Operators of small unattended shops need a picking arm that takes a drink or a packet from a shelf and sets it on the counter, day and night, with nobody on site. Dealers install and service it, so it must be repairable in the shop. The maker is a precision machining and assembly firm. It has no welding shop, and no single mould or pattern may cost more than €30,000.

The machine stands on the shop floor and may be anchored there, but not to ceiling or shelves. It works among customers' spilled drinks and cleaning spray. There is no compressed air. Bottles are held by their sides. Flat packs need a bought 24 V suction tool of 0.7 kg, which the arm must fetch and put back by itself. A bought USB camera of 75 g rides at the hand. If the power fails, nothing may be dropped and the arm may sag only a little.

| Need | Target or limit |
|---|---|
| Volume | 500 a year |
| Dealer price | up to €40,000 |
| Payload at the tool face, tool included | 12.5 kg |
| Shelf front served | 2.3 m, end to end in 3 s |
| Item positions | 0.4 to 1.25 m high, 0.9 m from the machine's centre line |
| Item width | up to 75 mm |
| Holding force | at least 80 N a side, kept without power |
| Placing accuracy | ±3 mm |
| Sag at power failure, from rest | up to 80 mm |
| Floor strip, arm aside | 3.7 m x 650 mm |
| Mass | up to 160 kg |
| Supply to the arm | 48 V, up to 615 W |
| Protection of the arm | IP54 |
| Tool face | ISO 9409-1-50-4-M6 |

**Design reasoning**

**A short arm that travels**

A fixed arm must reach the corner of the shelf front, 1.15 m along and 0.9 m out, or 1.46 m away. With 0.29 m of hand, its wrist stands 1.17 m out. Even on a stand that puts the shoulder midway between the wrist's highest and lowest places, 0.43 m from each, that is 1.25 m, so it needs about 1.4 m of links if it is not to work fully straight. An arm on a floor rail works square to the shelf, or within a few degrees of it. Its wrist is at most √(0.61² + 0.85²) = 1.05 m from a shoulder 0.52 m high. Links of 612.7 and 571.55 mm reach that at 88 % of full stretch. The rail wins.

Six axes let the hand stay level at every height and turn from shelf to counter.

**What the joints must hold**

With the arm level and 12.5 kg in the fingers, the load alone asks 12.5 x 9.81 x 1.47 = 180 Nm of the shoulder. With the arm's own mass I estimate 311 Nm there and 141 Nm at the elbow. The worst wrist load is 12.5 x 9.81 x 0.31 = 38 Nm, plus a few for the hand.

Three joint sizes serve six axes: two large, one medium, three small. Six separate designs would double the lids' moulds and the spares, which the price doesn't allow. Each has a frameless motor, a 100 to 1 strain wave gear that passes 70 %, and a crossed roller bearing.

| Joint | Motor, continuous | Gear, average | Drive, rated and peak |
|---|---|---|---|
| Large | 4.5 x 100 x 0.7 = 315 Nm | 281 Nm | 280, 390 Nm |
| Medium | 2.2 x 100 x 0.7 = 154 Nm | 140 Nm | 140, 195 Nm |
| Small | 0.75 x 100 x 0.7 = 52 Nm | 64 Nm | 52, 65 Nm |

Fully stretched, shoulder and elbow pass their gears' average, so the arm may pass through that pose but not dwell there. At 120°/s the large motors turn at 2000 rpm, under their 2100.

The upper tube is 108 x 3 mm aluminium. At 390 Nm it sees 390,000 / 25,300 mm³ = 15 MPa, and about three times that at the edge of a lead's hole; its diameter serves stiffness.

**Holding on when the power fails**

A spring-driven pin rises between the three teeth of a star wheel on each motor shaft. It moves along the axis, so a tooth can't throw it back. The rotor turns at most 120° before a tooth meets the pin, or 1.2° at the joint. Shoulder, elbow and first wrist together let the hand down by 31 + 18 + 6 = 55 mm. The wheel slips between bronze rings at a set torque, 4.7 Nm in the large joint, so that a hard stop doesn't break the gear. That slip adds to the fall.

Four 12 V lead batteries of 7 Ah in the control box therefore take over without a gap when the mains fail. At a third of full speed the arm puts down any pack; then the pins rise, and each motor lets its wheel down gently onto its pin. A minute of that takes at most (615 + 400) / 60 = 17 Wh of their 336.

**Two beams under the carriage**

The arm can load its base with 390 Nm. With the arm set diagonally, guide shafts 450 mm apart and blocks 245 mm apart along them give a block load of 390 / 2 x √(1/0.245² + 1/0.45²) + 167 = 1073 N, against 2.4 kN. One narrow beam with shafts 100 mm apart would see 2.3 kN in the same way, and would tilt far more.

The beams are slotted aluminium, 45 x 135 mm. Steel tube of 100 x 60 x 3, about as stiff, would weigh 46 kg for both, against about 37. There are no 9 kg to spare, and without slots it needs welded seats, which this maker can't make, or dozens of drilled ones that can't be adjusted. On the longest span, 1455 mm, about 1.03 kN bends one beam down 0.25 mm while the other lifts 0.09 mm, or some 1.1 mm at the hand.

The price rules out profiled rails on a machined bed. Round shafts on slotted supports lie on the sawn extrusion instead, and the carriage sets their gauge before the screws are tightened. One shaft stands on the rack, the other on a strip of the same 10 mm.

Stretched across the rail, the arm's 311 Nm comes close to the 359 Nm with which the weight of machine and load resists tipping. The eight levelling feet therefore have tongues for floor anchors. The arm's peak of 390 Nm passes that resistance, so the machine must be anchored before the arm first moves. Eight M10 bolt anchors come with it. One alone, 504 mm from the feet on the far side, would hold the whole peak with 390 / 0.504 = 774 N, and in sound concrete it bears several times that; any other floor needs anchors rated for the same pull. The dealer sets them once the rail is level, and plugs in the arm cable only when they are tight.

**Crossing the shop in three seconds**

A screw of 32 mm diameter and 25 mm lead would turn at 2400 rpm for 1 m/s, and over 2.8 m it would whip at about 540. A rack has no such limit. The motor gives 1.27 x 10 x 0.94 / 0.04 = 298 N, which accelerates 68 kg at 4.4 m/s². The 2.3 m take 2.3 + 0.23 = 2.5 s. Switches act 180 mm ahead of the buffers; stopping at the same rate takes 114 mm. Of the 2597 mm between the buffers, that leaves 2237 mm to work in, so the arm turns about 2° to serve the last 32 mm at each end. Two 45 J buffers at each end cover the carriage's 34 J and the drive's push of 900 N x 0.03 m = 27 J.

**A hand that locks, and a tool it can leave behind**

One motor turns a worm between two bronze sectors, one for each finger. Its lead angle of 4.4° should lock without power. A rated 5.5 Nm a finger, on a 56.9 mm linkage, presses each pad with 98 N closed and 106 N on a 64 mm bottle. The pads stay parallel on work held far out, and curl round work held near the palm. The change lies up to 20.7 mm past the tip's pivot and the bottle sits at 23, a narrow margin.

Without air, the tool changer is mechanical: a wedge dovetail carries the load and a sprung, tapered bolt draws it tight. The parking fork presses the bolt back, so it needs no motor.

**Leads that survive full turns**

Each joint's drive can turn 360° either way, but the controller keeps the elbow within 148° of straight. The parked tool asks for 146°, and at 169° the fingers can strike the carriage. With the second wrist some 160° from straight the camera can strike the forearm's housing, so the controller bars that too. Outside leads would need loops that catch on shelves, so power, data and the camera's lead cross each joint through its hollow shaft. In the shortest tube, 93 mm, a lead 2.6 mm off the axis needs √(93² + 16.3²) − 93 = 1.4 mm for a full turn. The camera's line is too long for USB, so a repeater sits beside the foot. Along the rail, leads run in a cable chain, whose loop limits the arm cable to 10.5 mm.

**Making 500 a year**

Housings and elbow bend are sand-cast in A356 and machined at their seats; die-casting tools would break the €30,000 limit. Lids are moulded, since 500 to 1500 a year of each size repay a small mould. Rings, carriers and hubs are turned, with running seats cut in one chucking where they must agree. The frame's 8 mm plates are laser-cut, and the thick one under the arm is milled. Strain wave gears, motors, bearings, suction tool and camera are bought.

**Building and opening it**

Each joint is built aside. Gear and rotor go in from the output end, then board, brake and encoders from the lid's side. The rail is levelled, the carriage rolled on, and the arm built upward from the foot. At each seam a spigot enters a socket and radial screws hold it, under a rubber band. A dealer reaches board and brake from the lid's side, but not quickly: the leads must be unplugged and drawn out of the cable tube, and the bush glued into its top pulled out and later renewed, before the encoder's plate and code disc lift off. To change the board, the brake's slipping wheel must come off too, and its torque be set again. Whether a dealer manages that in the shop is to be tried.

**Check against the brief**

- Payload 12.5 kg: met. The drives carry it, fully stretched only briefly. A turned aluminium spacer joins the tool flange to its sleeve. A force sensor in its place, 80 x 15 mm and rated at 100 N and 10 Nm, would allow only about 5 kg in the fingers, and the brief asks for none. The joint must bear 12.5 x 9.81 = 123 N and 123 x 0.19 = 23 Nm, plus the shocks of starts and stops. The 23 Nm pull on each of the spacer's six M4 screws with 4 x 23 / (6 x 0.064) = 240 N, against some 3 kN of preload, and on each of its eight M3 screws with 4 x 23 / (8 x 0.073) = 158 N, against some 1.5 kN. The price is that a blocked hand shows only in the motors' currents.
- Shelf front: met, with 2.24 m of travel between the switches and a slight turn of the arm at each end; 2.5 s before friction.
- Item positions: met, at 88 % of the links' stretch.
- Item width: met, 85 mm against 75 mm.
- Holding force: 97 N at the least against 80 N, so the force is met; whether the worm keeps it without power is to be tested.
- Placing accuracy: to be tested.
- Sag: met with the batteries, which leave only the free play of 55 mm. Without them it is missed when stretched out with full load. The free play alone takes 55 mm, and the wheels slip further while they stop the falling arm: the shoulder's by 31 x 2.2 / (4.7 − 2.2) = 27 mm, with 311 / 100 x 0.7 = 2.2 Nm on its rotor. In the same way the elbow's slips by 18 x 1.0 / (2.4 − 1.0) = 13 mm and the first wrist's by 3 mm, which makes 98 mm. That is still the fall if the batteries fail too or the arm's lead breaks, so the controller loads them once a day and takes no orders when they are weak. For a broken lead the miss stays open; a fourth tooth on the star wheels, not in the model yet, would cut the fall to 98 x 3 / 4 = 74 mm. It would also leave the pins less time to rise at full speed, so that must be tried.
- Floor strip: met, about 3.3 m over chain and parked tool, and 588 mm over the anchor tongues, against 3.7 m and 650 mm.
- Mass: missed with the control box. Beams of 37 kg, rack, strip and guide shafts of 26 kg, and some 52 kg for the rest of rail, carriage and spare tool make 115 kg. Arm and hand add 35 kg, and the batteries 4 x 2.5 = 10 kg. That is 160 kg before the rest of the box, so batteries and rail must become lighter, unless the buyer, still to be asked, leaves the box out of the limit.
- Supply: 48 V met; 615 W to be tested. The shoulder's rated torque at full speed would take 280 x 2.09 / 0.7 = 836 W, so heavy lifts must run slower.
- IP54: to be tested. It covers the arm only; the rail is open, and spilled drinks will rust its bare rack and shafts, which must be plated or stainless.
- Tool face: met, with four M6 on 50 mm, a 63 mm spigot, a 31.5 mm recess and a 6 mm pin hole.
- Suction tool, changed unattended: to be tested, as is how long it holds a pack once the power has failed. Without the batteries its pump would stop then, and a long cut would end in a drop, which the brief forbids.
- Customers' safety: open. The carriage comes at 1 m/s and only its pinion has a guard in the model; a fence or scanner must be settled with the buyer.
- Life, day and night: not shown. Gears, guides and twisting leads need a sum from the buyer's picks a day.
- Volume: the chosen processes suit 500 a year.
- Price: not costed, nor are the lids' moulds and the castings' patterns quoted. Both must be done before release, with each tool at €30,000 at most. Three shared joint sizes, sand castings, sawn extrusion and round guide shafts serve it.

The camera's supply voltage has little to spare at the end of its thin lead; the drop must be worked out, and the cores thickened if it is too much. The thinner arm cable is the price of a compact chain.

The model below leaves out the floor anchors, and the control box with its batteries. The tests named above still hold up the release, first of all cutting the mains with a full load and with a pack on the cup.

design.py (build123d, millimetres) builds the pieces and their assembly, and ends with product, the parts list, where each made piece names the folder of its shop programs. Part 1 of 5:

FILE: design.py
"""Store picking robot: a six-axis collaborative arm with a two-finger gripper, on a rack-driven rail."""
import functools
import math
from types import SimpleNamespace as Sizes

from build123d import *


# ---------------------------------------------------------------- axes and pose
BASE_HEIGHT = 180.7  # mounting face to J2
UPPER_ARM = 612.7  # J2 to J3
FOREARM = 571.55  # J3 to J4
UPPER_OFFSET, FORE_OFFSET, WRIST_OFFSET = 176, 39, 174.15  # upper tube, forearm tube and J5, beside J1
WRIST_DROP = 119.85  # J4 to J6
TOOL_REACH = 116.55  # J5 to the tool face
PAN, LIFT, DIP, YAW = 3, 68, -35, -1.5  # arm plane from +x, upper arm and forearm from level, tool from the arm plane
RATIO = 100

# ---------------------------------------------------------------- screws: precoated with a sealing thread locker; class 12.9 in the joints
PITCH = {2: 0.4, 3: 0.5, 4: 0.7, 5: 0.8, 6: 1, 8: 1.25, 16: 1.5, 20: 1.5}
TAP_DRILL = {2: 1.6, 3: 2.5, 4: 3.3, 5: 4.2, 6: 5, 8: 6.8}
CLEAR = {2: 2.4, 3: 3.4, 4: 4.5, 5: 5.5, 6: 6.6, 8: 9}
COUNTERBORE = {3: 6, 4: 7.5, 5: 9.5, 6: 11, 8: 14.5}
CAP_HEAD = {2: (3.8, 1.5), 3: (5.5, 2.5), 4: (7, 3), 5: (8.5, 4), 6: (10, 5), 8: (13, 6)}  # ISO 4762: head, key
BUTTON_HEAD = {3: (5.7, 2), 4: (7.6, 2.5), 5: (9.5, 3), 6: (10.5, 4), 8: (14, 5)}  # ISO 7380: head, key
BUTTON_FLANGE = {4: (9.4, 0.8, 7.2)}  # ISO 7380-2: flange, its height, dome
REAM_STOCK = 0.15
SUNK_HEAD = 2.24  # ISO 10642: head over thread diameter

# ---------------------------------------------------------------- joint modules
# A module's origin lies where its branch (+x) crosses its axis (z); the output is at -z, the lid at +z.
SLANT, LID_TILT = 18, 6  # the opening under the lid, and the lid's top
WALL, CROTCH = 3.5, 3  # housing wall, and the blend between barrel and branch
LID_WALL, LID_BEAD, GASKET, GASKET_FREE = 2.2, 3, 1.3, 2
LID_SCREW = ("ISO7380", 3, 8)
LID_PANEL = Sizes(width=0.8, height=0.38, proud=0.8, draft=3)  # on the tall side, width and height in radii of the joint; it stands proud, so that it draws
SEAM_GAP, BAND_THICK, BAND_STRETCH, SLIDE_RING = 0.3, 1.5, 0.3, (0.5, 3.5)
PRESS = 0.015  # interference on the radius of a ground seat
CLAMP_GAP = 0.1  # seats stop short, so that the screws clamp the output bearing's rings
SLIP = 0.03  # clearance on the radius at pilots
ROTOR_BEARING = Sizes(bore=20, od=32, width=7)  # 6804
WAVE_SPRING = Sizes(od=31.5, bore=25, thick=0.8, fitted=1.2, free=2.5, waves=3, presses=0.15)  # preloads both rotor bearings with 210 N
GENERATOR_GAP = 1  # from the wave generator's plug to the front carrier: a braking gear lifts the rotor until the wave spring is flat
SHAFT_BORE, SHAFT_END, SHAFT_FLATS, SEAL_LAND, SHAFT_SHOULDER = 12.7, 16, 14.6, 18, 23
JOURNAL, GRIND_STOCK = ROTOR_BEARING.bore + 0.008, 0.1  # k5
SHAFT_SEAL = Sizes(bore=SEAL_LAND, od=26, width=4)
CLIP_GROOVE = Sizes(d=15.2, width=1.1)  # DIN 471 16 x 1
CABLE_TUBE, CABLE_BUSH = Sizes(od=12, bore=10, play=0.04, tight=0.02, lead_in=(0.2, 0.5)), Sizes(bore=8, length=15, flange=15)
TUBE_BEARING = Sizes(od=14, flange=16, thick=1, play=0.06)  # in the encoder board, where the tube turns at the output's speed
TUBE_SEAL = Sizes(cord=1.78, groove=15.3, width=2.15)  # between cable tube and rotor shaft
STAR = Sizes(tip=23.5, root=17, teeth=3, width=5, thick=2, height=6.9)  # height: over the rear carrier
# Each star slips between two keyed bronze rings. Its nut is set to a measured 4.7, 2.4 and 0.8 N m: 1.5 times what the loaded arm weighs on its joint, and under the gear's momentary peak
DISC_SPRING, FRICTION_RING = Sizes(od=31.5, bore=16.3), Sizes(od=32, thick=1)
CLUTCH_NUT = Sizes(pitch=0.5, flats=19, height=2, thread=3.2)  # a twelfth of a turn is 0.04
MOTOR_MAGNET = (23, 5.5)  # outside and height: the board lifts off over it
CODE_DISC = Sizes(od=30, thick=3.5, track=11.2, chip=1, gap=0.4, screws=(135, 225), screw_z=1.5, screw_length=8)  # the output encoder: two magnetic tracks on a steel hub
CODE_DISC.boss = CODE_DISC.chip + CODE_DISC.gap - TUBE_BEARING.thick
GAP_PAD = Sizes(width=6, length=18, free=2.4, beside=6.2)  # lead the bridge's heat into the rear carrier
STACK_PIN, PIN_RELIEF = 3, 0.4  # two dowels set bearing case, circular spline and front carrier on each other; the spline's slot is so much longer
BRAKE_AT, PHASES_AT, PLUG_R = 135, 255, 31  # angles from the branch, and the plugs' circle
LEAD_SLOT, POWER_HOLE, POWER_POLES = 5.6, 2, ((-1.6, -3.1), (-1.6, 3.1))
MOTOR_PLUG = Sizes(height=12, lead_z=9, low=4.5)  # its lead enters from the side
PLUG_AT = Sizes(branch=0, tube=30, encoder=284, brake=169)
PLATE_POSTS, CARRIER_SCREWS = (90, 210, 330), (40, 112, 235, 315)
BOARD, BOARD_SPACER, PLATE_THICK, PLATE_SINK = 1.6, 2, 2, 1
ENCODER_BOARD = Sizes(r=24, hole=TUBE_BEARING.od / 2 + 0.05, screws=20)
SOLENOID = Sizes(r=23, d=11, height=6, sunk=6, lugs=(28, 9), pin=4, guide=4, armature=(7, 4), stroke=2.5, clear=0.4)  # stands under the star wheel


def module(**given):
    """One joint size, with the heights of its stack worked out from the output face upward."""
    s = Sizes(**given)
    s.face = -s.out
    s.groove = s.r - BAND_THICK
    s.spigot = s.groove - s.socket_wall
    s.inner = s.r - WALL
    s.bore = s.motor.od / 2  # carries bearing case, front carrier and stator
    s.bearing_z = s.face + s.clamp
    s.shoulder = s.bearing_z + s.bearing.width + s.m + 1
    s.cup_z = s.bearing_z + s.bearing.width + s.hub_collar
    s.spline_z = s.cup_z + s.gear.cup
    s.front_z = s.spline_z + s.gear.width
    s.stack_z = s.front_z + s.front_plate + s.winding_gap + s.motor.ends
    s.stack_top = s.stack_z + s.motor.stack
    s.step = s.bore - s.motor.rim + 0.4
    s.rear_bearing_z = s.stack_top + s.motor.ends - 2.2
    s.rear_z = s.stack_top + s.motor.ends + 2.7
    s.deck = s.rear_bearing_z + ROTOR_BEARING.width + WAVE_SPRING.fitted + 1  # top of the rear carrier
    s.board_top = s.deck + BOARD_SPACER + BOARD
    s.star_z = s.deck + STAR.height
    s.nut_z = s.star_z + STAR.thick + FRICTION_RING.thick + (s.spring.count - 1) * s.spring.thick + s.spring.fitted
    s.plate_z = s.board_top + s.plate_post
    s.disc_z = s.plate_z - BOARD - CODE_DISC.chip - CODE_DISC.gap - CODE_DISC.thick
    s.tube_z, s.hub_top, s.tube_top = s.bearing_z + 5, s.cup_z + 3, s.plate_z + 0.3
    return s


# seam: count, thread and length of its screws; drive: N m on average and at most, degrees a second; lid_screws: angle and post;
# m: thread of the gear's screws; flange: circle, thread and length of its screws; spline_screw: kind, length and count;
# cup_screw: thread and length; winding_gap: from the front carrier to the winding; stack_pin: length;
# gear: N m at 2000 rpm, on average, at starts and stops, and in an emergency; motor: N m for good and at most, N m an ampere, and the drive board's most amperes;
# the gear passes 70 % of its torque; lead: the motor's, with its notch in the board and its way up from the winding, as (radius, angle).
LARGE = module(
    name="Large", r=75, out=80.7, band=13, rim=81, lid_top=88, lid_edge=13, socket_wall=4.5, seam=(12, 5, 12), drive=(280, 390, 120),
    lid_screws={70: 35, 150: 30, 210: 30, 290: 35}, lid_screw_r=60, carrier_r=66, carrier_screw_r=60, post_r=50, board_r=62, lead_r=47, lead_pitch=6.5, plate_post=20,
    m=5, clamp=8.5, clamp_r=65, clamp_screw=35, hub_collar=7.3, hub_lip=5, flange=(31, 8, 30), web=6, front_plate=5, winding_gap=5.5, stack_pin=24,
    spline_screw=("ISO4762", 30, 12), cup_screw=(8, 25), spring=Sizes(count=2, thick=0.8, free=1.85, fitted=1.25, newtons=630),
    bearing=Sizes(bore=80, od=120, width=16, pitch=99, roller=6.1, kn=42.1, grams=(402, 298)), seal=Sizes(bore=95, od=105, width=6),
    gear=Sizes(size=32, od=110, width=14, pcd=100, pd=81.28, cup=23.8, boss=52, bore=26, boss_pcd=40, boss_height=7, rated=178, average=281, peak=433, shock=841, grams=(445, 178, 267)),
    motor=Sizes(od=115, stack=25, ends=6.5, gap_d=87, bore=72, rim=2.8, slots=24, poles=28, torque=(4.5, 12), per_amp=0.2, amps=28, rpm=2100, grams=(560, 350, 380)),
    lead=Sizes(d=4.4, plug=30, notch=(52.5, 219.5), way=((50.5, 218), (56, 218))))
MEDIUM = module(
    name="Medium", r=58, out=63, band=12, rim=63, lid_top=69, lid_edge=11, socket_wall=4, seam=(12, 4, 10), drive=(140, 195, 180),
    lid_screws={60: 23, 180: 18, 300: 23}, lid_screw_r=46, carrier_r=51, carrier_screw_r=46, post_r=38, board_r=50, lead_r=36.05, lead_pitch=6.5, plate_post=17,
    m=4, clamp=7, clamp_r=49.5, clamp_screw=30, hub_collar=5.3, hub_lip=3.5, flange=(23.5, 6, 25), web=5, front_plate=3, winding_gap=1.2, stack_pin=18,
    spline_screw=("ISO10642", 20, 16), cup_screw=(6, 20), spring=Sizes(count=1, thick=0.8, free=1.85, fitted=1.25, newtons=630),
    bearing=Sizes(bore=60, od=90, width=13, pitch=74.2, roller=4.9, kn=24.3, grams=(173, 127)), seal=Sizes(bore=70, od=78, width=5),
    gear=Sizes(size=25, od=85, width=10, pcd=75, pd=63.5, cup=21.8, boss=40, bore=20, boss_pcd=30, boss_height=5.5, rated=87, average=140, peak=204, shock=369, grams=(210, 84, 126)),
    motor=Sizes(od=85, stack=23, ends=5.5, gap_d=63, bore=51, rim=2.2, slots=18, poles=20, torque=(2.2, 7), per_amp=0.135, amps=21, rpm=3200, grams=(291, 180, 191)),
    lead=Sizes(d=3.8, plug=30, notch=(41.8, 201), way=((36.8, 201), (47.5, 200), (43.5, 225))))
SMALL = module(
    name="Small", r=45, out=56, band=10, rim=50, lid_top=56.5, lid_edge=8, socket_wall=4, seam=(10, 4, 10), drive=(52, 65, 180),
    lid_screws={60: 23, 180: 18, 300: 23}, lid_screw_r=35.5, carrier_r=41, carrier_screw_r=37, post_r=31, board_r=40, lead_r=29.4, lead_pitch=4.5, plate_post=17,
    m=3, clamp=6, clamp_r=37.5, clamp_screw=25, hub_collar=4.8, hub_lip=3.5, flange=(15.5, 4, 20), web=4, front_plate=3, winding_gap=3.5, stack_pin=16,
    spline_screw=("ISO4762", 16, 12), cup_screw=(5, 16), spring=Sizes(count=1, thick=0.6, free=1.4, fitted=0.8, newtons=220),
    bearing=Sizes(bore=40, od=65, width=10, pitch=52, roller=3.8, kn=10.6, grams=(93, 67)), seal=Sizes(bore=50, od=58, width=4),
    gear=Sizes(size=20, od=70, width=7.5, pcd=62, pd=50.8, cup=21.3, boss=32, bore=16, boss_pcd=24, boss_height=4, rated=52, average=64, peak=107, shock=191, grams=(130, 56, 84)),
    motor=Sizes(od=70, stack=10, ends=5, gap_d=51, bore=40, rim=2, slots=18, poles=20, torque=(0.75, 2.2), per_amp=0.125, amps=7.7, rpm=3500, grams=(89, 103, 72)),
    lead=Sizes(d=2.8, plug=10, notch=(33.8, 193), way=((30.5, 193), (37, 193), (37, 214))))
LARGE.branch = UPPER_OFFSET - LARGE.out
MEDIUM.branch = UPPER_OFFSET - FORE_OFFSET - MEDIUM.out
SMALL.branch = WRIST_DROP - SMALL.out
LONG_BRANCH = WRIST_OFFSET - FORE_OFFSET - SMALL.out  # of the second wrist housing
CLAMP_SCREWS, CUP_SCREWS, WASHER_RING = 8, 8, 2

# ---------------------------------------------------------------- foot, tubes, tool flange
FOOT = Sizes(r=95, skirt=22, bore=64, bolt_r=85, bolt_hole=8.5, pin=8, pin_depth=10, pin_slot=10, gland_z=30, sunk=6)
FOOT.top, FOOT.pin_hole = BASE_HEIGHT - LARGE.out, FOOT.pin + 0.03
UPPER_TUBE = Sizes(r=54, wall=3, root=LARGE, tip=MEDIUM, flare=30, collar=14, span=UPPER_ARM)
FORE_TUBE = Sizes(r=42.5, wall=2, root=MEDIUM, tip=SMALL, flare=24, collar=12, span=FOREARM)
TUBE_LAP, GLUE_LINE = 25, 0.2  # bonded sleeve of each tube end; the glue line takes up the drawn tube's scatter
TUBE_PIN = Sizes(d=4, length=6, count=4, inset=6)  # clock each sleeve and back up its glue; the straps cover them
for tube in (UPPER_TUBE, FORE_TUBE):
    tube.start = tube.root.branch + tube.flare
    tube.length = tube.span - tube.tip.branch - tube.collar - tube.start
UPPER_STRAPS, FORE_STRAPS = (127, 420, 512), (101, 486)
ISO_FACE = Sizes(spigot=63, height=6.5, recess=31.5, pcd=50, dowel=6)  # ISO 9409-1-50-4-M6
TOOL_BACK = SMALL.out - TOOL_REACH  # the last housing's face, from the tool face
TOOL_SEAT = Sizes(r=40, back=-26, front=-11, screws=32, front_screws=36.5)  # the spacer between tool sleeve and tool flange
TOOL_WEB, TOOL_SOCKET_Z, TOOL_FLAT = 5, -39, 16
DISC_BOARD = Sizes(r=28, screws=24, plug=22)  # tool and gripper boards

# ---------------------------------------------------------------- tool changer, gripper, camera (z from the tool face, x up)
# The dovetail is a wedge that narrows toward +y: root is half its width on the axis, and wedge the angle of each flank
CHANGER = Sizes(r=36, master=15, dovetail=7, root=23, wedge=15, land=1, head=32, groove=(17, 21), neck=30, neck_flat=27, end=28, screws=19, flat=33, contacts_at=60, slots=(9, 20, 7, 2), dimples=24, pin=10, pin_depth=4.3)
# The bolt's taper follows the wedge from 0.13 loose to 0.2 tight a flank, for master and plate together
LOCK = Sizes(at=180, z=17.5, d=12, length=31, face=31.5, nose=(4.5, 9.5), taper=(11, 8), land=15, waist=4.5, pin=(3, 10), stroke=7.5, take_up=2.5, spare=0.3, spring=19, bears=45, notch=20)
LOCK.hole = CHANGER.r - LOCK.face + LOCK.length + LOCK.spring - 2.15  # the spring centres itself in the drill's cone
PARKING = 30  # a parked tool points this way out of its fork, between contacts and camera
COUPLING = 8
GRIPPER = Sizes(r=37.5, room=29.5, roof=28, floor=32.5, shoulder=40, scoop=10, top=77, slab=14, slot=7.1, well=54, palm=7, screws=33.5, screw_seat=33, seam=(1, 0.3))
CRANK_PIVOT, LINK_PIVOT = (30.5, 55), (16.5, 61.5)  # the links' lines cross below the pads' middle at every opening
DRUM, BLEND = 9, 3.2  # crank and sector together fill the slot as a round drum
WIPER = Sizes(width=4, thick=2, squeeze=0.3)  # over and under each drum, they shut the worm's grease room
WIPER.seat = DRUM + WIPER.thick - WIPER.squeeze
PALM = Sizes(length=40, flat=17.5, neck=18, hood=(26, 32))  # its hoods reach down the slot to the drums
KNEE, OUTER_LINK, LINK_R, LUG, PIN = 32, 47, 5.5, 14, 5
LINK = math.hypot(KNEE, OUTER_LINK)
PAD = Sizes(face=7.75, thick=1.5, width=22, start=7, end=38)
FINGERTIP, OPENING, GRIP, BOTTLE_AT = 6, 85, 64, 136.5
GRIPPER_LEADS, HALL_LEAD = Sizes(r=14, pitch=4.5, loop=26.5, outlet=110, riser=24.3, bight=40), (23, 215)  # the plugs of the motor's leads, and the leads' way round the motor
GROMMET = Sizes(bore=4.1, od=5.4, length=GRIPPER.r - GRIPPER.room, z=8)  # bonded to the supply lead and into the wall, it keeps a pull off the plug
WORM = Sizes(module=1, d=13, length=16, teeth=48, ends=(-26.25, 32.4), width=8, set_at=160, dowel=12, relief=10, backlash=0.08, throat=7)  # the sector's ends, in degrees, leave eight whole teeth
WORM_BEARING, WORM_SOCKET = Sizes(bore=5, od=13, width=4, relief=(10.5, 0.6)), (6.02, 8.5)
THRUST_BEARING, WORM_HUB = Sizes(bore=8, od=16, width=5, washer=1.5), (12, 7)
CRANK_FORK, OUTER_FORKS = DRUM + 0.3, (6.02, OUTER_LINK - 7)  # floors of the forks
KNUCKLE = Sizes(opens=25, r=6, slot=6, floor=7, wire=0.9, coil=6.8, pitch=1, turns=4, lever=5)  # its spring lies in a slot of the crank
PALM_SCREWS, MOTOR_SCREWS, STALK_SCREWS = (10.7, 12), 14, 8.5
CAMERA = Sizes(seat=66, screw_z=-4)

# ---------------------------------------------------------------- leads in the arm
BUS = Sizes(d=2.4, pitch=2.6, over=4.8, way=5)  # over: above the rear plate's underside; way: beyond the housing's bore
# The camera's lead lies outside on the tubes only. It crosses each joint on its axis, in the cable tube, where a turn twists it and takes no length
# bend: in diameters; lane, turn, beside, low: its way up the cable tube and past the board; rise, clear: off tube and joint; loop: past a tube's seam, in radii of the joint
CAMERA_LEAD = Sizes(d=2.4, bend=3.6, lane=(-BUS.pitch, 0), turn=(5.2, -13.5), beside=8.5, low=2.5, rise=14, clear=6, loop=(0.5, 0.85))
OUTLET = Sizes(d=5.5, inset=40, tube_at=45, sleeve_at=270, sleeve_z=-45, foot_at=155, foot_z=7)  # the holes for that lead pass its plug
CAMERA_GROMMET = Sizes(od=6, length=7, flange=9, thick=1.5)  # slit, and squeezed in its hole, it seals and grips the lead
REPEATER = Sizes(x=-115, y=16, length=40, side=2 * OUTLET.foot_z)  # behind the foot, it divides the camera's line into lengths that USB bears

# ---------------------------------------------------------------- rail (along y) and carriage
CELL = 45  # slot pitch of the extrusions; slot 10, for M8 nuts
SLOT = Sizes(mouth=10, lip=4.5, wide=20, deep=13.5, skin=2.5)
CORE_THREAD = 22
GAUGE = 225  # beams and guide shafts, each side of J1
LEVELLER = 50
FOOT_PLATE = Sizes(length=70, thick=20, stud=12, pitch=1.75, spare=4)  # each foot screws 4 up or down, and is locked by its nut
BEAM_TOP = LEVELLER + 3 * CELL
RACK = Sizes(module=2, teeth=477, screws=12, thick=10, start=-1030, back=20, pitch_line=30)
TRACK = RACK.teeth * math.pi * RACK.module
STOP = Sizes(length=75, height=75, foot=23, post=25, buffer=20, buffer_z=55, screws=(11, 33))  # buffer: how far it reaches over the track
BUFFER = Sizes(thread=20, body=95, stroke=30, cap=(18, 10))  # two take the carriage's 34 J at 1 m/s and the drive's push, at 2 g
SWITCH = Sizes(lead=180, gap=2, length=50, leg=50, wall=5, top=36, reach=37, offset=10)  # sees the carriage from below, so far ahead of the buffers
BEAM_LENGTH = 3150
CAP = Sizes(thick=4, peg=7.5, peg_at=16.25, peg_length=8)  # over the beams' sawn ends, with pegs in the section's corners
TIES = (-960, -425, 1030, 1850)
SHAFT_D, SHAFT_HEIGHT, BLOCK_HEIGHT, BLOCK_SCREWS, BLOCK_FLANGE = 16, 24, 16, 35, 6
SUPPORT = Sizes(width=40, flange=2.5, web=9, screws=14, hole=5, slot=9, stations=13, first=25)  # the wide holes let the carriage set the gauge, and slots take up the errors of pitch
FRAME_Z = BEAM_TOP + SHAFT_HEIGHT + BLOCK_HEIGHT
FRAME_TOP = FRAME_Z + 2 * CELL
FRAME_X, FRAME_Y = GAUGE + CELL / 2, 4 * CELL  # half sizes
END_Y = FRAME_Y - CELL / 2
BLOCK_Y = END_Y - BLOCK_SCREWS
PLATE = 8
BEARER = Sizes(x=110, width=50, screws=FRAME_Y - 2.5 * CELL)
ARM_PLATE = (270, 195, 15)
FOOT_Z = FRAME_TOP + PLATE + ARM_PLATE[2]
PINION = Sizes(teeth=40, width=12, hub=32, height=26, bore=14, key=5, backlash=0.15)
PINION_X = -GAUGE + RACK.pitch_line + PINION.teeth * RACK.module / 2
GEARBOX = Sizes(side=62, pilot=40, pcd=70, gland=(145, 30, 54))
GUARD = Sizes(r=47.5, wall=3, depth=37, open_at=34, cheek=(58, 14.5), screws=55, lug=5)
FORK = Sizes(width=90, thick=3, back=20, seat=85, tip=115, window=12, prong=(7.5, 3.5), root=24, slit=1.5, hook=0.8, places=(47, -62), post_x=85, post=140)
FORK_Y, FORK_Z = -FRAME_Y - CELL / 2, FRAME_TOP + PLATE + CELL
CORNER_POST, EYE_X, BOLT_SINK = 68, 165, 22
CHAIN = Sizes(width=84, height=32, pitch=50, links=42, start=215, end=215, level=110, sag_r=6000, screws=24, fold=45)
TRAY = Sizes(width=100, height=30, wall=3, corner=0.5, deburr=0.3, start=-480, length=2640)
TRAY.screws = [y + CELL / 2 for y in TIES if y > TRAY.start]
COUPLER = Sizes(x=14, y=184, heading=78, d=22, length=115)
BASE_BOX = Sizes(y=120, length=70, width=86, height=50, screws=44)


# ================================================================ features
UP = (Align.CENTER, Align.CENTER, Align.MIN)
DOWN = (Align.CENTER, Align.CENTER, Align.MAX)
FLIP, ALONG_X = Rot(180, 0, 0), Rot(0, 90, 0)


def tan(degrees):
    return math.tan(math.radians(degrees))


def polar(r, degrees):
    return r * math.cos(math.radians(degrees)), r * math.sin(math.radians(degrees))


def frame(origin, x, z):
    return Plane(origin, x, z).location


def outline(*corners):
    """A face through corners (u, v); a third number chamfers that corner."""
    points = []
    for before, here, after in zip(corners[-1:] + corners[:-1], corners, corners[1:] + corners[:1]):
        p = Vector(here[:2])
        points += [p + (Vector(q[:2]) - p).normalized() * here[2] for q in (before, after)] if len(here) > 2 else [p]
    face = Face(Wire.make_polygon(points))
    return face if face.normal_at().Z > 0 else Face(Wire.make_polygon(points[::-1]))


def half_section(*corners):
    """The sketch (radius, z) of a turned piece."""
    return Plane.XZ * outline(*corners)


def ring_section(inner, outer, low, high):
    return half_section((inner, low), (outer, low), (outer, high), (inner, high))


def circle_of(r, z, angles, start=0):
    """Places on a circle, facing +z: at the given angles, or so many evenly spaced."""
    angles = [start + 360 * k / angles for k in range(angles)] if isinstance(angles, int) else angles
    return [Rot(0, 0, a) * Pos(r, 0, z) for a in angles]


def under(places):
    return [p * FLIP for p in places]


def radial(r, z, angles, start=0):
    return [p * ALONG_X for p in circle_of(r, z, angles, start)]


def shifted(places, z):
    return [p * Pos(0, 0, z) for p in places]


def hole_form(*steps):
    """A hole that goes down from z = 0 through steps (diameter, depth)."""
    end = [(0, -steps[-1][1])] if steps[-1][0] else []
    return Solid.revolve(half_section((0, -steps[0][1]), *[(d / 2, -z) for d, z in steps], *end), 360, Axis.Z)


def plain(d, depth):
    return hole_form((d, 0), (d, depth))


def tapped(m, depth):
    """A blind thread, with its tap drill three pitches deeper."""
    core, floor = TAP_DRILL[m], depth + 3 * PITCH[m]
    return hole_form((m, 0), (m, depth), (core, depth), (core, floor), (0, floor + 0.3 * core))


def reamed(d, depth):
    """A blind dowel hole, with its drill 1 deeper."""
    core = round(d - REAM_STOCK, 1)
    return hole_form((d, 0), (d, depth), (core, depth), (core, depth + 1), (0, depth + 1 + 0.3 * core))


def countersunk(m, depth, below=0):
    head = SUNK_HEAD * m + 2 * below
    return hole_form((head, 0), (CLEAR[m], (head - CLEAR[m]) / 2), (CLEAR[m], depth))


def counterbored(m, head, depth):
    return hole_form((COUNTERBORE[m], 0), (COUNTERBORE[m], head), (CLEAR[m], head), (CLEAR[m], depth))


def holes(form, places):
    with Locations(*places):
        add(form, mode=Mode.SUBTRACT)


def half_tooth(r, m, teeth, backlash, shift=0.0):
    """Half the angle that an involute tooth of 20 degrees takes up at the radius r."""
    pitch, angle = m * teeth / 2, math.radians(20)
    roll = math.acos(min(pitch * math.cos(angle) / r, 1))
    return math.degrees((math.pi * m / 2 + 2 * shift * math.tan(angle) - backlash) / (2 * pitch) + math.tan(angle) - angle - math.tan(roll) + roll)


def gear_outline(m, teeth, backlash):
    """One of its teeth is on +x."""
    pitch = m * teeth / 2
    root, tip = pitch - 1.25 * m, pitch + m
    half = {r: half_tooth(r, m, teeth, backlash) for r in (root, pitch, tip)}
    edges = []
    for k in range(teeth):
        a = 360 * k / teeth
        rise, fall = ([polar(r, a + way * half[r]) for r in (root, pitch, tip)] for way in (-1, 1))
        edges += [Edge.make_three_point_arc(*rise), Edge.make_line(rise[2], fall[2]), Edge.make_three_point_arc(*fall[::-1]),
                  Edge.make_line(fall[0], polar(root, a + 360 / teeth - half[root]))]
    return Face(Wire(edges))


# ================================================================ skin
def tee_body(r, low, high, reach, spread=0.25):
    """Barrel along z and branch along x, of one diameter, with a blend that widens from the crotch to the flanks."""
    flank, far, w = CROTCH + spread * r, r + 5, math.sqrt(0.5)
    wide = flank + (1 - spread) * far

    def prism(*points):
        return Solid.extrude(Face(Wire.make_polygon([(x, -far, z) for x, z in points])), (0, 2 * far, 0))

    barrel = Solid.make_cylinder(r, high - low, Plane((0, 0, low))) - prism((0, -flank), (far, -wide), (far, wide), (0, flank))
    branch = Solid.make_cylinder(r, reach, Plane((0, 0, 0), (0, 0, 1), (1, 0, 0))) - prism((flank, 0), (wide, far), (-1, far), (-1, -far), (wide, -far))
    faces = [*barrel.faces().filter_by(GeomType.CYLINDER), *branch.faces().filter_by(GeomType.CYLINDER), *barrel.faces().filter_by(Axis.Z), *branch.faces().filter_by(Axis.X)]
    for side in (1, -1):
        for end in (1, -1):
            rows = [[(g, side * y, end * (g + k)), (g, side * y, end * g), (g + k, side * y, end * g)] for g, y, k in ((r, 0, CROTCH), (r, r, CROTCH), (0, r, flank))]
            faces.append(Face.make_bezier_surface(rows, [[a * b for b in (1, w, 1)] for a in (1, w, 1)]))
        arcs = [Edge.make_tangent_arc((0, side * r, end * flank), (0, 0, -end), (flank, side * r, 0)) for end in (1, -1)]
        faces.append(Face(Wire([*arcs, Edge.make_line((0, side * r, -flank), (0, side * r, flank))])))
    return Solid(Shell(faces))


def opening(s):
    """The slanted face of a housing, with its origin on the axis."""
    return Plane((0, 0, s.rim - s.r * tan(SLANT)), (1, 0, tan(SLANT)), (-tan(SLANT), 0, 1))


def oval(near, far):
    """The slanted section between two points (x, z) that is round when seen along z."""
    a, b = Vector(near[0], 0, near[1]), Vector(far[0], 0, far[1])
    return Wire([Edge.make_ellipse((a - b).length / 2, (a.X - b.X) / 2, Plane((a + b) / 2, a - b, (a - b).cross(Vector(0, 1, 0))))])


def rim_oval(s, r, lift):
    z = opening(s).origin.Z + GASKET * math.hypot(1, tan(SLANT)) + lift
    return oval((r, z + r * tan(SLANT)), (-r, z - r * tan(SLANT)))


def lid_dome(s, wall=0.0):
    """The lid's crown, lofted from the slanted rim to its slightly tilted top; with a wall, the room inside."""
    r, z = s.r - 0.3 - wall, opening(s).origin.Z + (-0.5 if wall else GASKET + 1)
    sections = []
    for k in range(9):
        turn = math.radians(10.5 * k)
        tuck, rise = (s.lid_edge - wall) * (1 - math.cos(turn)), math.sin(turn) / math.sin(math.radians(84))
        near, far = r - 0.8 * tuck - 0.5 * rise, -r + tuck + 0.04 * s.r * rise
        tops = [s.lid_top - wall + x * tan(LID_TILT) for x in (near, far)]
        rims = [z + r * tan(SLANT), z - r * tan(SLANT)]
        sections.append(oval((near, rims[0] + (tops[0] - rims[0]) * rise), (far, rims[1] + (tops[1] - rims[1]) * rise * (1.6 - 0.6 * rise))))
    return Solid.make_loft(sections)


def lid_seats(s):
    """Where the lid rests on its posts."""
    return [Rot(0, 0, a) * Pos(s.lid_screw_r, 0, s.deck + post) for a, post in s.lid_screws.items()]


def lid_notch(r):
    """A screw's recess, or the boss under it: drafted, and open toward the rim."""
    with BuildPart() as notch:
        for grow, z in ((0, 0), (0.5, 18)):
            with BuildSketch(Pos(10, 0, z)):
                SlotCenterToCenter(20, 2 * (r + grow))
        loft()
    return notch.part


def lid_panel(s):
    p, low = LID_PANEL, opening(s).origin.Z - s.r * tan(SLANT)
    with BuildPart() as panel:
        with BuildSketch(Plane.YZ):
            with Locations((0, low)):
                Trapezoid(p.width * s.r, p.height * s.r, 90 - p.draft, align=UP[1:])
        extrude(amount=-2 * s.r)
        add(Pos(-p.proud, 0) * lid_dome(s), mode=Mode.INTERSECT)
        split(bisect_by=Plane.YZ.offset(-0.8 * s.r), keep=Keep.BOTTOM)
    return panel.part


def lid_outside(s):
    panel = lid_panel(s)
    with BuildPart() as outside:
        add(lid_dome(s))
        add(panel)
        add(Solid.make_loft([rim_oval(s, s.r + grow, lift) for grow, lift in ((1.2, 0), (1.14, LID_BEAD - 0.8), (0.2, LID_BEAD))], ruled=True))
        holes(lid_notch(3.2), shifted(lid_seats(s), 2))
        holes(plain(CLEAR[3], 2.5), shifted(lid_seats(s), 2))
    return outside.part


def lid_room(s):
    with BuildPart() as room:
        add(lid_dome(s, LID_WALL))
        holes(lid_notch(4.8), lid_seats(s))
    return room.part


def make_lid(s):
    outside, room = lid_outside(s), lid_room(s)
    with BuildPart() as lid:
        add(outside)
        add(room, mode=Mode.SUBTRACT)
    return lid.part


def make_lid_gasket(s):
    stretch = math.hypot(1, tan(SLANT))
    with BuildPart() as gasket:
        with BuildSketch():
            Ellipse(s.r * stretch, s.r)
            Ellipse((s.r - 3.1) * stretch, s.r - 3.1, mode=Mode.SUBTRACT)
        extrude(amount=GASKET_FREE)  # closed-cell foam; the lid squeezes it by a third
    return gasket.part


def make_band(s):
    """Flat elastic band over a seam's screws, with a rebate for the slide ring."""
    width, rebate = s.band - SEAM_GAP, s.groove + 0.1 + SLIDE_RING[0]
    with BuildPart() as band:
        revolve(half_section((rebate, 0), (s.r, 0), (s.r, width), (s.groove - BAND_STRETCH, width), (s.groove - BAND_STRETCH, SLIDE_RING[1]), (rebate, SLIDE_RING[1])), Axis.Z)
    return band.part


def make_slide_ring(s):
    with BuildPart() as ring:
        revolve(ring_section(s.groove + 0.1, s.groove + 0.1 + SLIDE_RING[0], -SEAM_GAP, SLIDE_RING[1]), Axis.Z, 359)
    return ring.part


def seam_screws(s):
    """A seam's radial screws. Its frame lies on the face that the spigot stands on, and z points into the socket."""
    return radial(s.groove, s.band / 2 + 0.25, s.seam[0], 180 / s.seam[0])


def cut_socket(s, seam):
    """The socket of a seam: band groove, bore with a lead-in, and countersunk radial holes."""
    axis = Axis(seam.position, seam.z_axis.direction)
    revolve(seam * ring_section(s.groove, s.r + 1, 0, s.band), axis, mode=Mode.SUBTRACT)
    revolve(seam * half_section((0, 0), (s.spigot + 0.4 + SEAM_GAP, 0), (s.spigot, SEAM_GAP + 0.4), (s.spigot, s.band), (0, s.band)), axis, mode=Mode.SUBTRACT)
    holes(countersunk(s.seam[1], s.socket_wall + 1, 0.1), [seam * p for p in seam_screws(s)])


def branch_seam(s, branch):
    return frame((branch, 0, 0), (0, 0, 1), (-1, 0, 0))


def output_seam(s):
    return Pos(0, 0, s.face) * FLIP


def cable_way(s, reach):
    """The cored room in the branch: it wraps the motor's can and opens over it into the room under the lid."""
    with BuildPart() as way:
        with BuildSketch(Plane.YZ.offset(0.66 * s.r)):
            Circle(s.spigot - 3)
        extrude(amount=reach - 0.66 * s.r)
        revolve(half_section((0, -s.r), (s.r + 1, -s.r), (s.r + 1, s.shoulder + 3), (s.inner + 1, s.shoulder + 8), (s.inner + 1, s.rear_z), (0, s.rear_z)), Axis.Z, mode=Mode.SUBTRACT)
    return way.part


def housing_bore(s):
    """Seats of the bearing case, the stator and the rear carrier"""
    return [(0, s.face), (s.inner + 0.5, s.face), (s.inner, s.face + 0.5), (s.inner, s.shoulder), (s.bore, s.shoulder, 0.3), (s.bore, s.stack_top),
            (s.step, s.stack_top), (s.step, s.rear_z), (s.inner, s.rear_z), (s.inner, s.rim + 1), (0, s.rim + 1)]


def wall_reliefs(s):
    """Cored rooms between the seats, which keep the wrists light"""
    spans = ((s.shoulder + 13, s.spline_z - 1), (s.front_z + s.front_plate + 0.5, s.stack_z - 0.5)) if s is SMALL else ()
    return [Pos(-1.25, 0) * Solid.revolve(half_section((0, low), (s.inner - 1.25, low, 2), (s.inner - 1.25, high, 2), (0, high)), 360, Axis.Z) for low, high in spans]


def make_housing(s, branch=None):
    branch = branch or s.branch
    way = cable_way(s, branch)
    with BuildPart() as housing:
        add(tee_body(s.r, s.face, s.rim + 9, branch - SEAM_GAP))
        split(bisect_by=opening(s), keep=Keep.BOTTOM)
        revolve(half_section(*housing_bore(s)), Axis.Z, mode=Mode.SUBTRACT)
        add([way, *wall_reliefs(s)], mode=Mode.SUBTRACT)
        cut_socket(s, branch_seam(s, branch))
        holes(tapped(s.m, 2.5 * s.m + 2), under(circle_of(s.clamp_r, s.shoulder, CLAMP_SCREWS, 22.5)))
        holes(tapped(3, 7), circle_of(s.carrier_screw_r, s.rear_z, CARRIER_SCREWS))
    return housing.part


ELBOW_BEND = MEDIUM.r + CROTCH
ELBOW_SEAMS = (frame((0, MEDIUM.branch, 0), (0, 0, 1), (0, -1, 0)), frame((MEDIUM.branch, 0, 0), (0, 0, 1), (-1, 0, 0)))


def elbow_body(r, reach):
    """A quarter bend about the corner of the x and y axes, with straight ends."""
    with BuildPart() as body:
        with BuildLine():
            FilletPolyline((0, reach), (0, 0), (reach, 0), radius=ELBOW_BEND)
        with BuildSketch(Plane.XZ.offset(-reach)):
            Circle(r)
        sweep()
    return body.part


def elbow_room(past):
    """The cored way through the bend, which narrows behind each socket and runs so far past its mouth."""
    s = MEDIUM
    way = elbow_body(s.r - 4.5, ELBOW_BEND + 0.5)
    with BuildPart() as room:
        add(way)
        for seam in ELBOW_SEAMS:
            revolve(seam * ring_section(s.spigot - 2.5, s.r, s.band - 1, s.band + 3), Axis(seam.position, seam.z_axis.direction), mode=Mode.SUBTRACT)
            with Locations(seam * Pos(0, 0, s.band + 2)):
                Cylinder(s.spigot - 2.5, s.band + 2 + past, align=DOWN)
    return room.part


def make_elbow_bend():
    s = MEDIUM
    outside, room = elbow_body(s.r, s.branch - SEAM_GAP), elbow_room(1)
    with BuildPart() as bend:
        add(outside)
        add(room, mode=Mode.SUBTRACT)
        for seam in ELBOW_SEAMS:
            cut_socket(s, seam)
    return bend.part


FOOT_SEAM = Pos(0, 0, FOOT.top) * FLIP
FOOT_PINS, FOOT_GLAND = (0, 180), radial(FOOT.r - 6, FOOT.gland_z, [90])
FOOT_OUTLET = radial(FOOT.r, OUTLET.foot_z, [OUTLET.foot_at])


def make_foot():
    s, (hole, slot) = LARGE, under(circle_of(FOOT.bolt_r, 0, FOOT_PINS))
    with BuildPart() as foot:
        revolve(half_section((FOOT.bore, 0, 1), (FOOT.r, 0, 1), (FOOT.r, FOOT.skirt), (s.r, FOOT.top - s.band - 2), (s.r, FOOT.top - SEAM_GAP), (FOOT.bore, FOOT.top - SEAM_GAP)), Axis.Z)
        cut_socket(s, FOOT_SEAM)
        with BuildSketch(Plane.XY.offset(FOOT.skirt + 1)):  # flared recesses for the bolts
            with PolarLocations(FOOT.bolt_r + 1, 4, 45):
                Circle(9)
                add(outline(polar(9, 135), polar(9, 225), (20, -20 - 9 * math.sqrt(2)), (20, 20 + 9 * math.sqrt(2))))
        extrude(amount=FOOT.top, mode=Mode.SUBTRACT)
        holes(hole_form((COUNTERBORE[8], 0), (COUNTERBORE[8], FOOT.sunk), (FOOT.bolt_hole, FOOT.sunk), (FOOT.bolt_hole, FOOT.skirt + 1)), circle_of(FOOT.bolt_r, FOOT.skirt + 1, 4, 45))
        holes(reamed(FOOT.pin_hole, FOOT.pin_depth), [hole])
        with BuildSketch(slot):  # one pin locates the foot; the other stands in a radial slot, and only clocks it
            SlotOverall(FOOT.pin_slot, FOOT.pin_hole)
        extrude(amount=-FOOT.pin_depth, mode=Mode.SUBTRACT)
        holes(hole_form((28, -10), (28, 0), (20, 0), (20, 30)), FOOT_GLAND)  # M20 x 1.5 cable gland
        holes(plain(OUTLET.d, FOOT.r - FOOT.bore + 1), FOOT_OUTLET)
    return foot.part


def tube_outlets(tube):
    """Where the camera's lead leaves a tube and enters it again, clear of the bonded sleeves."""
    return [radial(tube.r, z, [180 - OUTLET.tube_at])[0] for z in (OUTLET.inset, tube.length - OUTLET.inset)]


def make_tube(tube):
    with BuildPart() as length:
        revolve(ring_section(tube.r - tube.wall, tube.r, 0, tube.length), Axis.Z)
        for z in (TUBE_PIN.inset, tube.length - TUBE_PIN.inset):
            holes(plain(TUBE_PIN.d + 0.1, tube.wall + 1), radial(tube.r, z, TUBE_PIN.count, 45))
        holes(plain(OUTLET.d, tube.wall + 1), tube_outlets(tube))
    return length.part


def tube_pins(tube, flare):
    return radial(tube.r, -flare - TUBE_PIN.inset, TUBE_PIN.count, 45)


def make_tube_end(tube, s, flare):
    """Flared end of a tube: its spigot stands up from z = 0, and its sleeve is bonded and pinned into the tube."""
    sleeve, mouth = tube.r - tube.wall - GLUE_LINE, s.spigot - 1.8 * s.seam[1]
    bore = sleeve - 3
    throat = [(bore, -flare + 2), (mouth, -2)] if bore < mouth else [(bore, -flare), (mouth, 0)]
    with BuildPart() as end:
        revolve(half_section((mouth, s.band), (s.spigot - SLIP, s.band, 0.5), (s.spigot - SLIP, 0), (s.r, 0), (s.r, -3), (tube.r, -flare + 2), (tube.r, -flare),
                             (sleeve, -flare), (sleeve, -flare - TUBE_LAP, 0.8), (bore, -flare - TUBE_LAP), *throat), Axis.Z)
        holes(plain(s.seam[1], s.groove - mouth + 1), seam_screws(s))
        holes(plain(TUBE_PIN.d - 0.02, tube.r - bore + 1), tube_pins(tube, flare))
    return end.part


# ================================================================ inside a joint
def clamp_screws(s, z):
    return under(circle_of(s.clamp_r, z, CLAMP_SCREWS, 22.5))


def flange_screws(s, z):
    return under(circle_of(s.flange[0], z, CUP_SCREWS, 22.5))


def make_output_flange(s):
    end, back, neck = s.face - s.band, s.face - SEAM_GAP, s.seal.bore / 2
    pilot, recess, bore, seat = s.bearing.bore / 2 - SLIP, s.spigot - 3.6 * s.seam[1], CABLE_TUBE.bore / 2, CABLE_BUSH.flange / 2 + 0.1
    with BuildPart() as flange:
        revolve(half_section((bore, back - s.web, 1), (recess, back - s.web), (recess, end), (s.spigot - SLIP, end, 0.5), (s.spigot - SLIP, back), (neck, back),
                             (neck, s.bearing_z, 0.6), (pilot, s.bearing_z), (pilot, s.bearing_z + 2, 0.4), (seat, s.bearing_z + 2), (seat, s.bearing_z + 1), (bore, s.bearing_z + 1)), Axis.Z)
        holes(plain(CLEAR[s.flange[1]], s.web + s.clamp + 3), flange_screws(s, back - s.web))
        holes(tapped(s.seam[1], s.seam[2] + 1.5), [output_seam(s) * p for p in seam_screws(s)])
    return flange.part


def make_output_hub(s):
    """Carries the flexspline and the cable tube. Its lip clamps the output bearing's inner ring, and bears the flange screws' whole preload."""
    journal, low, collar = s.bearing.bore / 2 - 0.005, s.bearing_z + 2 + CLAMP_GAP, s.bearing_z + s.bearing.width
    rim, back, pilot, socket = s.bearing.bore / 2 + s.hub_lip, s.cup_z - 0.3, s.gear.bore / 2 - SLIP, CABLE_TUBE.od / 2
    with BuildPart() as hub:
        revolve(half_section((CABLE_TUBE.bore / 2, low, 1), (journal, low, 0.5), (journal, collar, 0.4), (rim, collar), (rim, back), (s.gear.boss / 2, back), (s.gear.boss / 2, s.cup_z),
                             (pilot, s.cup_z), (pilot, s.hub_top, 0.4), (socket, s.hub_top, 0.3), (socket, s.tube_z), (CABLE_TUBE.bore / 2, s.tube_z)), Axis.Z)
        holes(plain(s.flange[1], s.cup_z - low), flange_screws(s, low))
        holes(plain(s.cup_screw[0], s.cup_z - low), circle_of(s.gear.boss_pcd / 2, s.cup_z, CUP_SCREWS))
    return hub.part


def stack_pins(s, z):
    return circle_of(s.gear.pcd / 2, z, 2, 180 / s.spline_screw[2])


def make_clamp_ring(s):
    """Clamps the output bearing's outer ring and holds the output seal."""
    seat, lip = s.seal.od / 2, s.bearing.pitch / 2 + 1
    with BuildPart() as ring:
        revolve(half_section((seat, s.face, 0.4), (s.inner - 0.05, s.face, 0.3), (s.inner - 0.05, s.bearing_z, 0.3), (lip, s.bearing_z), (lip, s.face + s.seal.width), (seat, s.face + s.seal.width)), Axis.Z)
        holes(counterbored(s.m, s.m + 0.2, s.clamp), clamp_screws(s, s.face))
    return ring.part


def make_bearing_case(s):
    """Seats the output bearing and carries the circular spline."""
    seat, floor, relief, cup = s.bearing.od / 2, s.bearing_z + s.bearing.width, s.bearing.pitch / 2 + 1, s.gear.pd / 2 + 1
    face, spline = s.bearing_z + CLAMP_GAP, s.gear.od / 2
    rim = [(s.bore - SLIP, s.spline_z + 4, 0.5), (spline, s.spline_z + 4, 0.4), (spline, s.spline_z)] if spline < s.bore else [(s.bore - SLIP, s.spline_z, 0.5)]
    with BuildPart() as case:
        revolve(half_section((seat, face, 0.4), (s.inner - 0.05, face, 0.3), (s.inner - 0.05, s.shoulder, 0.5), (s.bore - SLIP, s.shoulder), *rim,
                             (cup, s.spline_z), (cup, s.cup_z), (relief, s.cup_z), (relief, floor), (seat, floor)), Axis.Z)
        holes(plain(CLEAR[s.m], s.shoulder - s.bearing_z), clamp_screws(s, s.bearing_z))
        holes(tapped(s.m, 2.5 * s.m), circle_of(s.gear.pcd / 2, s.spline_z, s.spline_screw[2]))
        holes(reamed(STACK_PIN - 0.02, s.stack_pin - s.gear.width - s.front_plate), stack_pins(s, s.spline_z))
    return case.part


def make_washer_ring(s):
    with BuildPart() as ring:
        with BuildSketch():
            Circle(s.gear.boss / 2 + 1)
            Circle(s.gear.bore / 2 - 1, mode=Mode.SUBTRACT)
            with PolarLocations(s.gear.boss_pcd / 2, CUP_SCREWS):
                Circle(CLEAR[s.cup_screw[0]] / 2, mode=Mode.SUBTRACT)
        extrude(amount=WASHER_RING)
    return ring.part


def cable_tube_outside(s):
    foot, r, (taper, length) = (CABLE_TUBE.od + CABLE_TUBE.tight) / 2, (CABLE_TUBE.od - CABLE_TUBE.play) / 2, CABLE_TUBE.lead_in
    return [(foot - taper, s.tube_z), (foot, s.tube_z + length), (foot, s.hub_top), (r, s.hub_top + length), (r, s.tube_top - length), (r - taper, s.tube_top)]


def make_cable_tube(s):
    """Leads the wires through the rotor shaft, and the output's angle back to its encoder. Pressed into the hub, it runs true, and only a seal in the shaft touches it."""
    with BuildPart() as tube:
        revolve(half_section((CABLE_TUBE.bore / 2, s.tube_z), *cable_tube_outside(s), (CABLE_TUBE.bore / 2, s.tube_top)), Axis.Z)
    return tube.part


def front_bearing_z(s):
    return s.front_z + 1.5 + SHAFT_SEAL.width


def cup_relief(s):
    """Radii and depth of the groove that keeps the front carrier off the flexspline's rim and the wave generator's bearing."""
    return round(0.36 * s.gear.pd, 1), round(s.gear.pd / 2 + 0.8, 1), 1

def front_carrier_blank(s):
    z, seat, hub = s.front_z, front_bearing_z(s), ROTOR_BEARING.od / 2 + 2.5
    return [(SEAL_LAND / 2 + 1.5, z), (s.bore - SLIP, z, 0.3), (s.bore - SLIP, z + s.front_plate, 0.3), (hub, z + s.front_plate), (hub, seat + ROTOR_BEARING.width, 0.4),
            (ROTOR_BEARING.od / 2, seat + ROTOR_BEARING.width, 0.4), (ROTOR_BEARING.od / 2, seat), (SHAFT_SEAL.od / 2, seat, 0.4), (SHAFT_SEAL.od / 2, z + 1), (SEAL_LAND / 2 + 1.5, z + 1)]


def make_front_carrier(s):
    """Holds the shaft seal and the front rotor bearing, and closes the gear's grease room."""
    z, (inner, outer, depth) = s.front_z, cup_relief(s)
    with BuildPart() as carrier:
        revolve(half_section(*front_carrier_blank(s)), Axis.Z)
        revolve(ring_section(inner, outer, z, z + depth), Axis.Z, mode=Mode.SUBTRACT)
        hole = countersunk(s.m, s.front_plate) if s.spline_screw[0] == "ISO10642" else plain(CLEAR[s.m], s.front_plate)
        holes(hole, circle_of(s.gear.pcd / 2, z + s.front_plate, s.spline_screw[2]))
        holes(plain(STACK_PIN + 0.02, s.front_plate), stack_pins(s, z + s.front_plate))
    return carrier.part


def clip_z(s):
    """Underside of the circlip that holds the wave generator."""
    return s.spline_z - 1


def tube_seal_z(s):
    return s.front_z + 1


def rotor_blank(s):
    end, land, journal, shoulder, groove = SHAFT_END / 2, SEAL_LAND / 2, JOURNAL / 2, SHAFT_SHOULDER / 2, CLIP_GROOVE.d / 2
    front, magnets, collar = front_bearing_z(s) + ROTOR_BEARING.width, s.motor.bore / 2 - 0.02, s.stack_top + 1
    low, clutch = clip_z(s), s.star_z - FRICTION_RING.thick
    return [(SHAFT_BORE / 2, low - 2), (end - 0.02, low - 2, 0.3), (end - 0.02, low - 0.1), (groove, low - 0.1), (groove, low + 1), (end + PRESS, low + 1), (end + PRESS, s.front_z - GENERATOR_GAP),
            (land, s.front_z - GENERATOR_GAP, 0.3), (land, front_bearing_z(s) - 0.3), (journal, front_bearing_z(s) - 0.3, 0.3), (journal, front), (shoulder, front), (shoulder, front + 1),
            (magnets, front + 1, 0.5), (magnets, collar), (magnets + 1.5, collar), (magnets + 1.5, collar + 1.2), (shoulder, collar + 1.2), (shoulder, s.rear_bearing_z),
            (journal, s.rear_bearing_z), (journal, s.deck + 0.2, 0.3), (land - 0.02, s.deck + 0.2), (land - 0.02, clutch), (end, clutch), (end, shaft_top(s), 0.3), (SHAFT_BORE / 2, shaft_top(s))]


def shaft_top(s):
    return s.nut_z + CLUTCH_NUT.height


def make_rotor_shaft(s):
    web = s.motor.bore / 2 - SHAFT_SHOULDER / 2
    with BuildPart() as shaft:
        revolve(half_section(*rotor_blank(s)), Axis.Z)
        revolve(ring_section(0, TUBE_SEAL.groove / 2, tube_seal_z(s), tube_seal_z(s) + TUBE_SEAL.width), Axis.Z, mode=Mode.SUBTRACT)
        with Locations(*circle_of(SHAFT_FLATS / 2 + 1, s.star_z - FRICTION_RING.thick, 2)):  # flats that drive the friction rings
            Box(2, SHAFT_END, shaft_top(s) - s.deck, align=UP, mode=Mode.SUBTRACT)
        if s is not SMALL:
            holes(plain(math.floor(web - 5), s.rear_bearing_z - s.front_z), circle_of((SHAFT_SHOULDER + web) / 2, s.rear_bearing_z, 6))  # lightening holes
    return shaft.part


def make_friction_ring():
    """Keyed to the rotor shaft, so that spring and nut never rub."""
    with BuildPart() as ring:
        Cylinder(FRICTION_RING.od / 2, FRICTION_RING.thick, align=UP)
        with BuildSketch():
            Circle(SHAFT_END / 2 + 0.1)
            Rectangle(SHAFT_FLATS + 0.2, FRICTION_RING.od, mode=Mode.INTERSECT)
        extrude(amount=FRICTION_RING.thick, mode=Mode.SUBTRACT)
    return ring.part


def phase_place(s, z):
    return Rot(0, 0, PHASES_AT) * Pos(s.lead_r, 0, z)


def solenoid_screws(z):
    return [Pos(SOLENOID.lugs[0], side * SOLENOID.lugs[1], z) for side in (1, -1)]


def lead_notch(s, end, width):
    """The way for the motor's lead, from its end (radius, angle). It is open to the rim, because the lead comes with its plug."""
    with BuildSketch() as notch:
        SlotCenterPoint(polar(s.r, end[1]), polar(*end), width)
    return notch.sketch


def make_rear_carrier(s):
    """The rear rotor bearing floats in it, against a wave spring; board, brake and posts stand on it."""
    seat, lip, low, notch = ROTOR_BEARING.od / 2 + 0.005, WAVE_SPRING.bore / 2, s.rear_z - 2, lead_notch(s, s.lead.way[0], LEAD_SLOT)
    with BuildPart() as carrier:
        revolve(half_section((seat, s.rear_bearing_z, 0.4), (seat + 3, s.rear_bearing_z), (seat + 3, low), (s.step - SLIP, low, 0.4), (s.step - SLIP, s.rear_z), (s.carrier_r, s.rear_z),
                             (s.carrier_r, s.deck), (lip, s.deck), (lip, s.deck - 1), (seat, s.deck - 1)), Axis.Z)
        holes(plain(CLEAR[3], s.deck - s.rear_z), circle_of(s.carrier_screw_r, s.deck, CARRIER_SCREWS))
        holes(plain(3, 8), circle_of(s.post_r, s.deck, PLATE_POSTS) + circle_of(s.lid_screw_r, s.deck, list(s.lid_screws)))
        holes(plain(2, 8), [Rot(0, 0, BRAKE_AT) * p for p in solenoid_screws(s.deck)])
        with BuildSketch(Plane.XY.offset(s.deck)):
            add(notch)
            with Locations(phase_place(s, 0)):  # clears the pins of the motor's header
                SlotCenterToCenter(2 * s.lead_pitch, LEAD_SLOT, rotation=90)
            with Locations(polar(SOLENOID.r, BRAKE_AT)):  # the solenoid's seat takes the braking force
                Circle(SOLENOID.d / 2)
        extrude(amount=low - 0.5 - s.deck, mode=Mode.SUBTRACT)
    return carrier.part


def make_star_wheel():
    """The brake's pin rises between its teeth along the axis. A flank strikes it square to its stroke, and so can't throw it back."""
    with BuildPart() as star:
        with BuildSketch() as sketch:
            Circle(STAR.root)
            with PolarLocations(STAR.tip / 2, STAR.teeth, 180 / STAR.teeth):
                Rectangle(STAR.tip, STAR.width)
            fillet([v for v in sketch.vertices() if math.hypot(v.X, v.Y) < STAR.tip], 2)
            fillet([v for v in sketch.vertices() if math.hypot(v.X, v.Y) > STAR.tip], 0.3)
            Circle(SHAFT_END / 2 + 0.1, mode=Mode.SUBTRACT)
        extrude(amount=STAR.thick)
    return star.part


ENCODER_SCREWS = (90, 210, 330)


def make_rear_plate(s):
    """Carries the output encoder's board, and keeps the leads off the brake. It floats on its posts until the cable tube has centred it."""
    with BuildPart() as plate:
        with BuildSketch() as sketch:
            Circle(s.post_r - 6)
            for a in PLATE_POSTS:
                with Locations(polar(s.post_r - 6, a)):
                    SlotCenterToCenter(12, 9, rotation=a)
            with Locations(polar(PLUG_R + 15, PLUG_AT.tube)):
                SlotCenterToCenter(30, 14, rotation=PLUG_AT.tube, mode=Mode.SUBTRACT)
            Circle(CABLE_BUSH.flange / 2 + 0.3, mode=Mode.SUBTRACT)
            with Locations(polar(ENCODER_BOARD.screws, PLUG_AT.encoder)):  # clears the header's pins
                RectangleRounded(4.6, 8.5, 1, rotation=PLUG_AT.encoder, mode=Mode.SUBTRACT)
            for r, start in ((10.7, 15), (10.7, 195), (14.5, 105), (14.5, 285)):
                SlotArc(Edge.make_circle(r, start_angle=start, end_angle=start + 150), 1.8, mode=Mode.SUBTRACT)
        extrude(amount=PLATE_THICK)
        holes(hole_form((6.5, 0), (6.5, PLATE_SINK), (CLEAR[3], PLATE_SINK), (CLEAR[3], PLATE_THICK)), circle_of(s.post_r, PLATE_THICK, PLATE_POSTS))
        holes(plain(2, PLATE_THICK), circle_of(ENCODER_BOARD.screws, PLATE_THICK, ENCODER_SCREWS))
    return plate.part


def make_drive_board(s):
    notch = lead_notch(s, s.lead.notch, s.lead.d + 1.4)
    with BuildPart() as board:
        with BuildSketch():
            Circle(s.board_r)
            Circle(12, mode=Mode.SUBTRACT)
            with Locations(Rot(0, 0, BRAKE_AT) * Pos(SOLENOID.r, 0)):
                Circle(SOLENOID.d / 2 + 0.8, mode=Mode.SUBTRACT)
                with Locations((19.5, 0)):
                    RectangleRounded(40, 2 * SOLENOID.lugs[1] + 7, 1.5, mode=Mode.SUBTRACT)
            add(notch, mode=Mode.SUBTRACT)
            for a in s.lid_screws:
                with Locations(polar(s.lid_screw_r + 5, a)):
                    SlotCenterToCenter(10, 7.6, rotation=a, mode=Mode.SUBTRACT)
        extrude(amount=BOARD)
        holes(plain(3.2, BOARD), circle_of(s.post_r, BOARD, PLATE_POSTS))
        holes(plain(POWER_HOLE, BOARD), [plug * Pos(pole) for plug in circle_of(PLUG_R, BOARD, (PLUG_AT.branch, PLUG_AT.tube)) for pole in POWER_POLES])
        holes(plain(POWER_HOLE, BOARD), [phase_place(s, BOARD) * Pos(0, k * s.lead_pitch) for k in (-1, 0, 1)])
    return board.part


def make_encoder_board():
    with BuildPart() as board:
        revolve(ring_section(ENCODER_BOARD.hole, ENCODER_BOARD.r, 0, BOARD), Axis.Z)
        holes(plain(2.2, BOARD), circle_of(ENCODER_BOARD.screws, BOARD, [-a for a in ENCODER_SCREWS]))
    return board.part


def make_disc_board(poles=()):
    with BuildPart() as board:
        Cylinder(DISC_BOARD.r, BOARD, align=UP)
        holes(plain(3.2, BOARD), circle_of(DISC_BOARD.screws, BOARD, 3, 60))
        if poles:
            holes(plain(POWER_HOLE, BOARD), [Pos(*pole, BOARD) for pole in poles])
    return board.part


# ---------------------------------------------------------------- bought parts of a joint
def make_roller_outer_ring(s):
    b = s.bearing
    p, h, c = b.pitch / 2 + 0.25, b.roller * 0.707, b.width / 2
    with BuildPart() as ring:
        revolve(half_section((p, 0), (b.od / 2, 0, 0.5), (b.od / 2, b.width, 0.5), (p, b.width), (p, c + h - 0.2), (p + h - 0.2, c), (p, c - h + 0.2)), Axis.Z)
    return ring.part


def make_roller_inner_ring(s):
    b = s.bearing
    p, h, c = b.pitch / 2, b.roller * 0.707, b.width / 2
    with BuildPart() as ring:
        revolve(half_section((b.bore / 2, 0, 0.5), (p - 0.25, 0), (p - 0.25, c - h), (p, c - h), (p + h, c), (p, c + h), (p - 0.25, c + h), (p - 0.25, b.width), (b.bore / 2, b.width, 0.5)), Axis.Z)
    return ring.part


def make_circular_spline(s):
    """A dowel in a radial slot clocks it. The other dowel locates it."""
    g = s.gear
    (hole, slot), piloted = stack_pins(s, g.width), g.od / 2 < s.bore
    with BuildPart() as ring:
        revolve(half_section((0.501 * g.pd, 0), (g.od / 2 - 0.01, 0, 0.5), (g.od / 2 - 0.01, g.width, 0.5), (0.501 * g.pd, g.width)), Axis.Z)
        holes(plain(s.m + 0.5, g.width), circle_of(g.pcd / 2, g.width, s.spline_screw[2]))
        holes(plain(STACK_PIN + (PIN_RELIEF if piloted else 0.02), g.width), [hole])
        with BuildSketch(slot):
            SlotCenterToCenter(PIN_RELIEF, STACK_PIN + 0.02)
        extrude(amount=-g.width, mode=Mode.SUBTRACT)
    return ring.part


def make_flexspline(s):
    g = s.gear
    r, t, top = 0.4965 * g.pd, 0.012 * g.pd, g.cup + g.width
    with BuildPart() as cup:
        revolve(half_section((g.bore / 2, 0, 0.4), (g.boss / 2, 0), (g.boss / 2, t / 2), (r - t / 2, t / 2, 3 * t), (r - t / 2, g.cup - t), (r, g.cup), (r, top), (r - 1.5 * t, top),
                             (r - 1.5 * t, 1.5 * t, 2.5 * t), (g.boss / 2, 1.5 * t), (g.boss / 2, g.boss_height), (g.bore / 2, g.boss_height)), Axis.Z)
        holes(plain(CLEAR[s.cup_screw[0]], g.boss_height), circle_of(g.boss_pcd / 2, g.boss_height, CUP_SCREWS))
    return cup.part
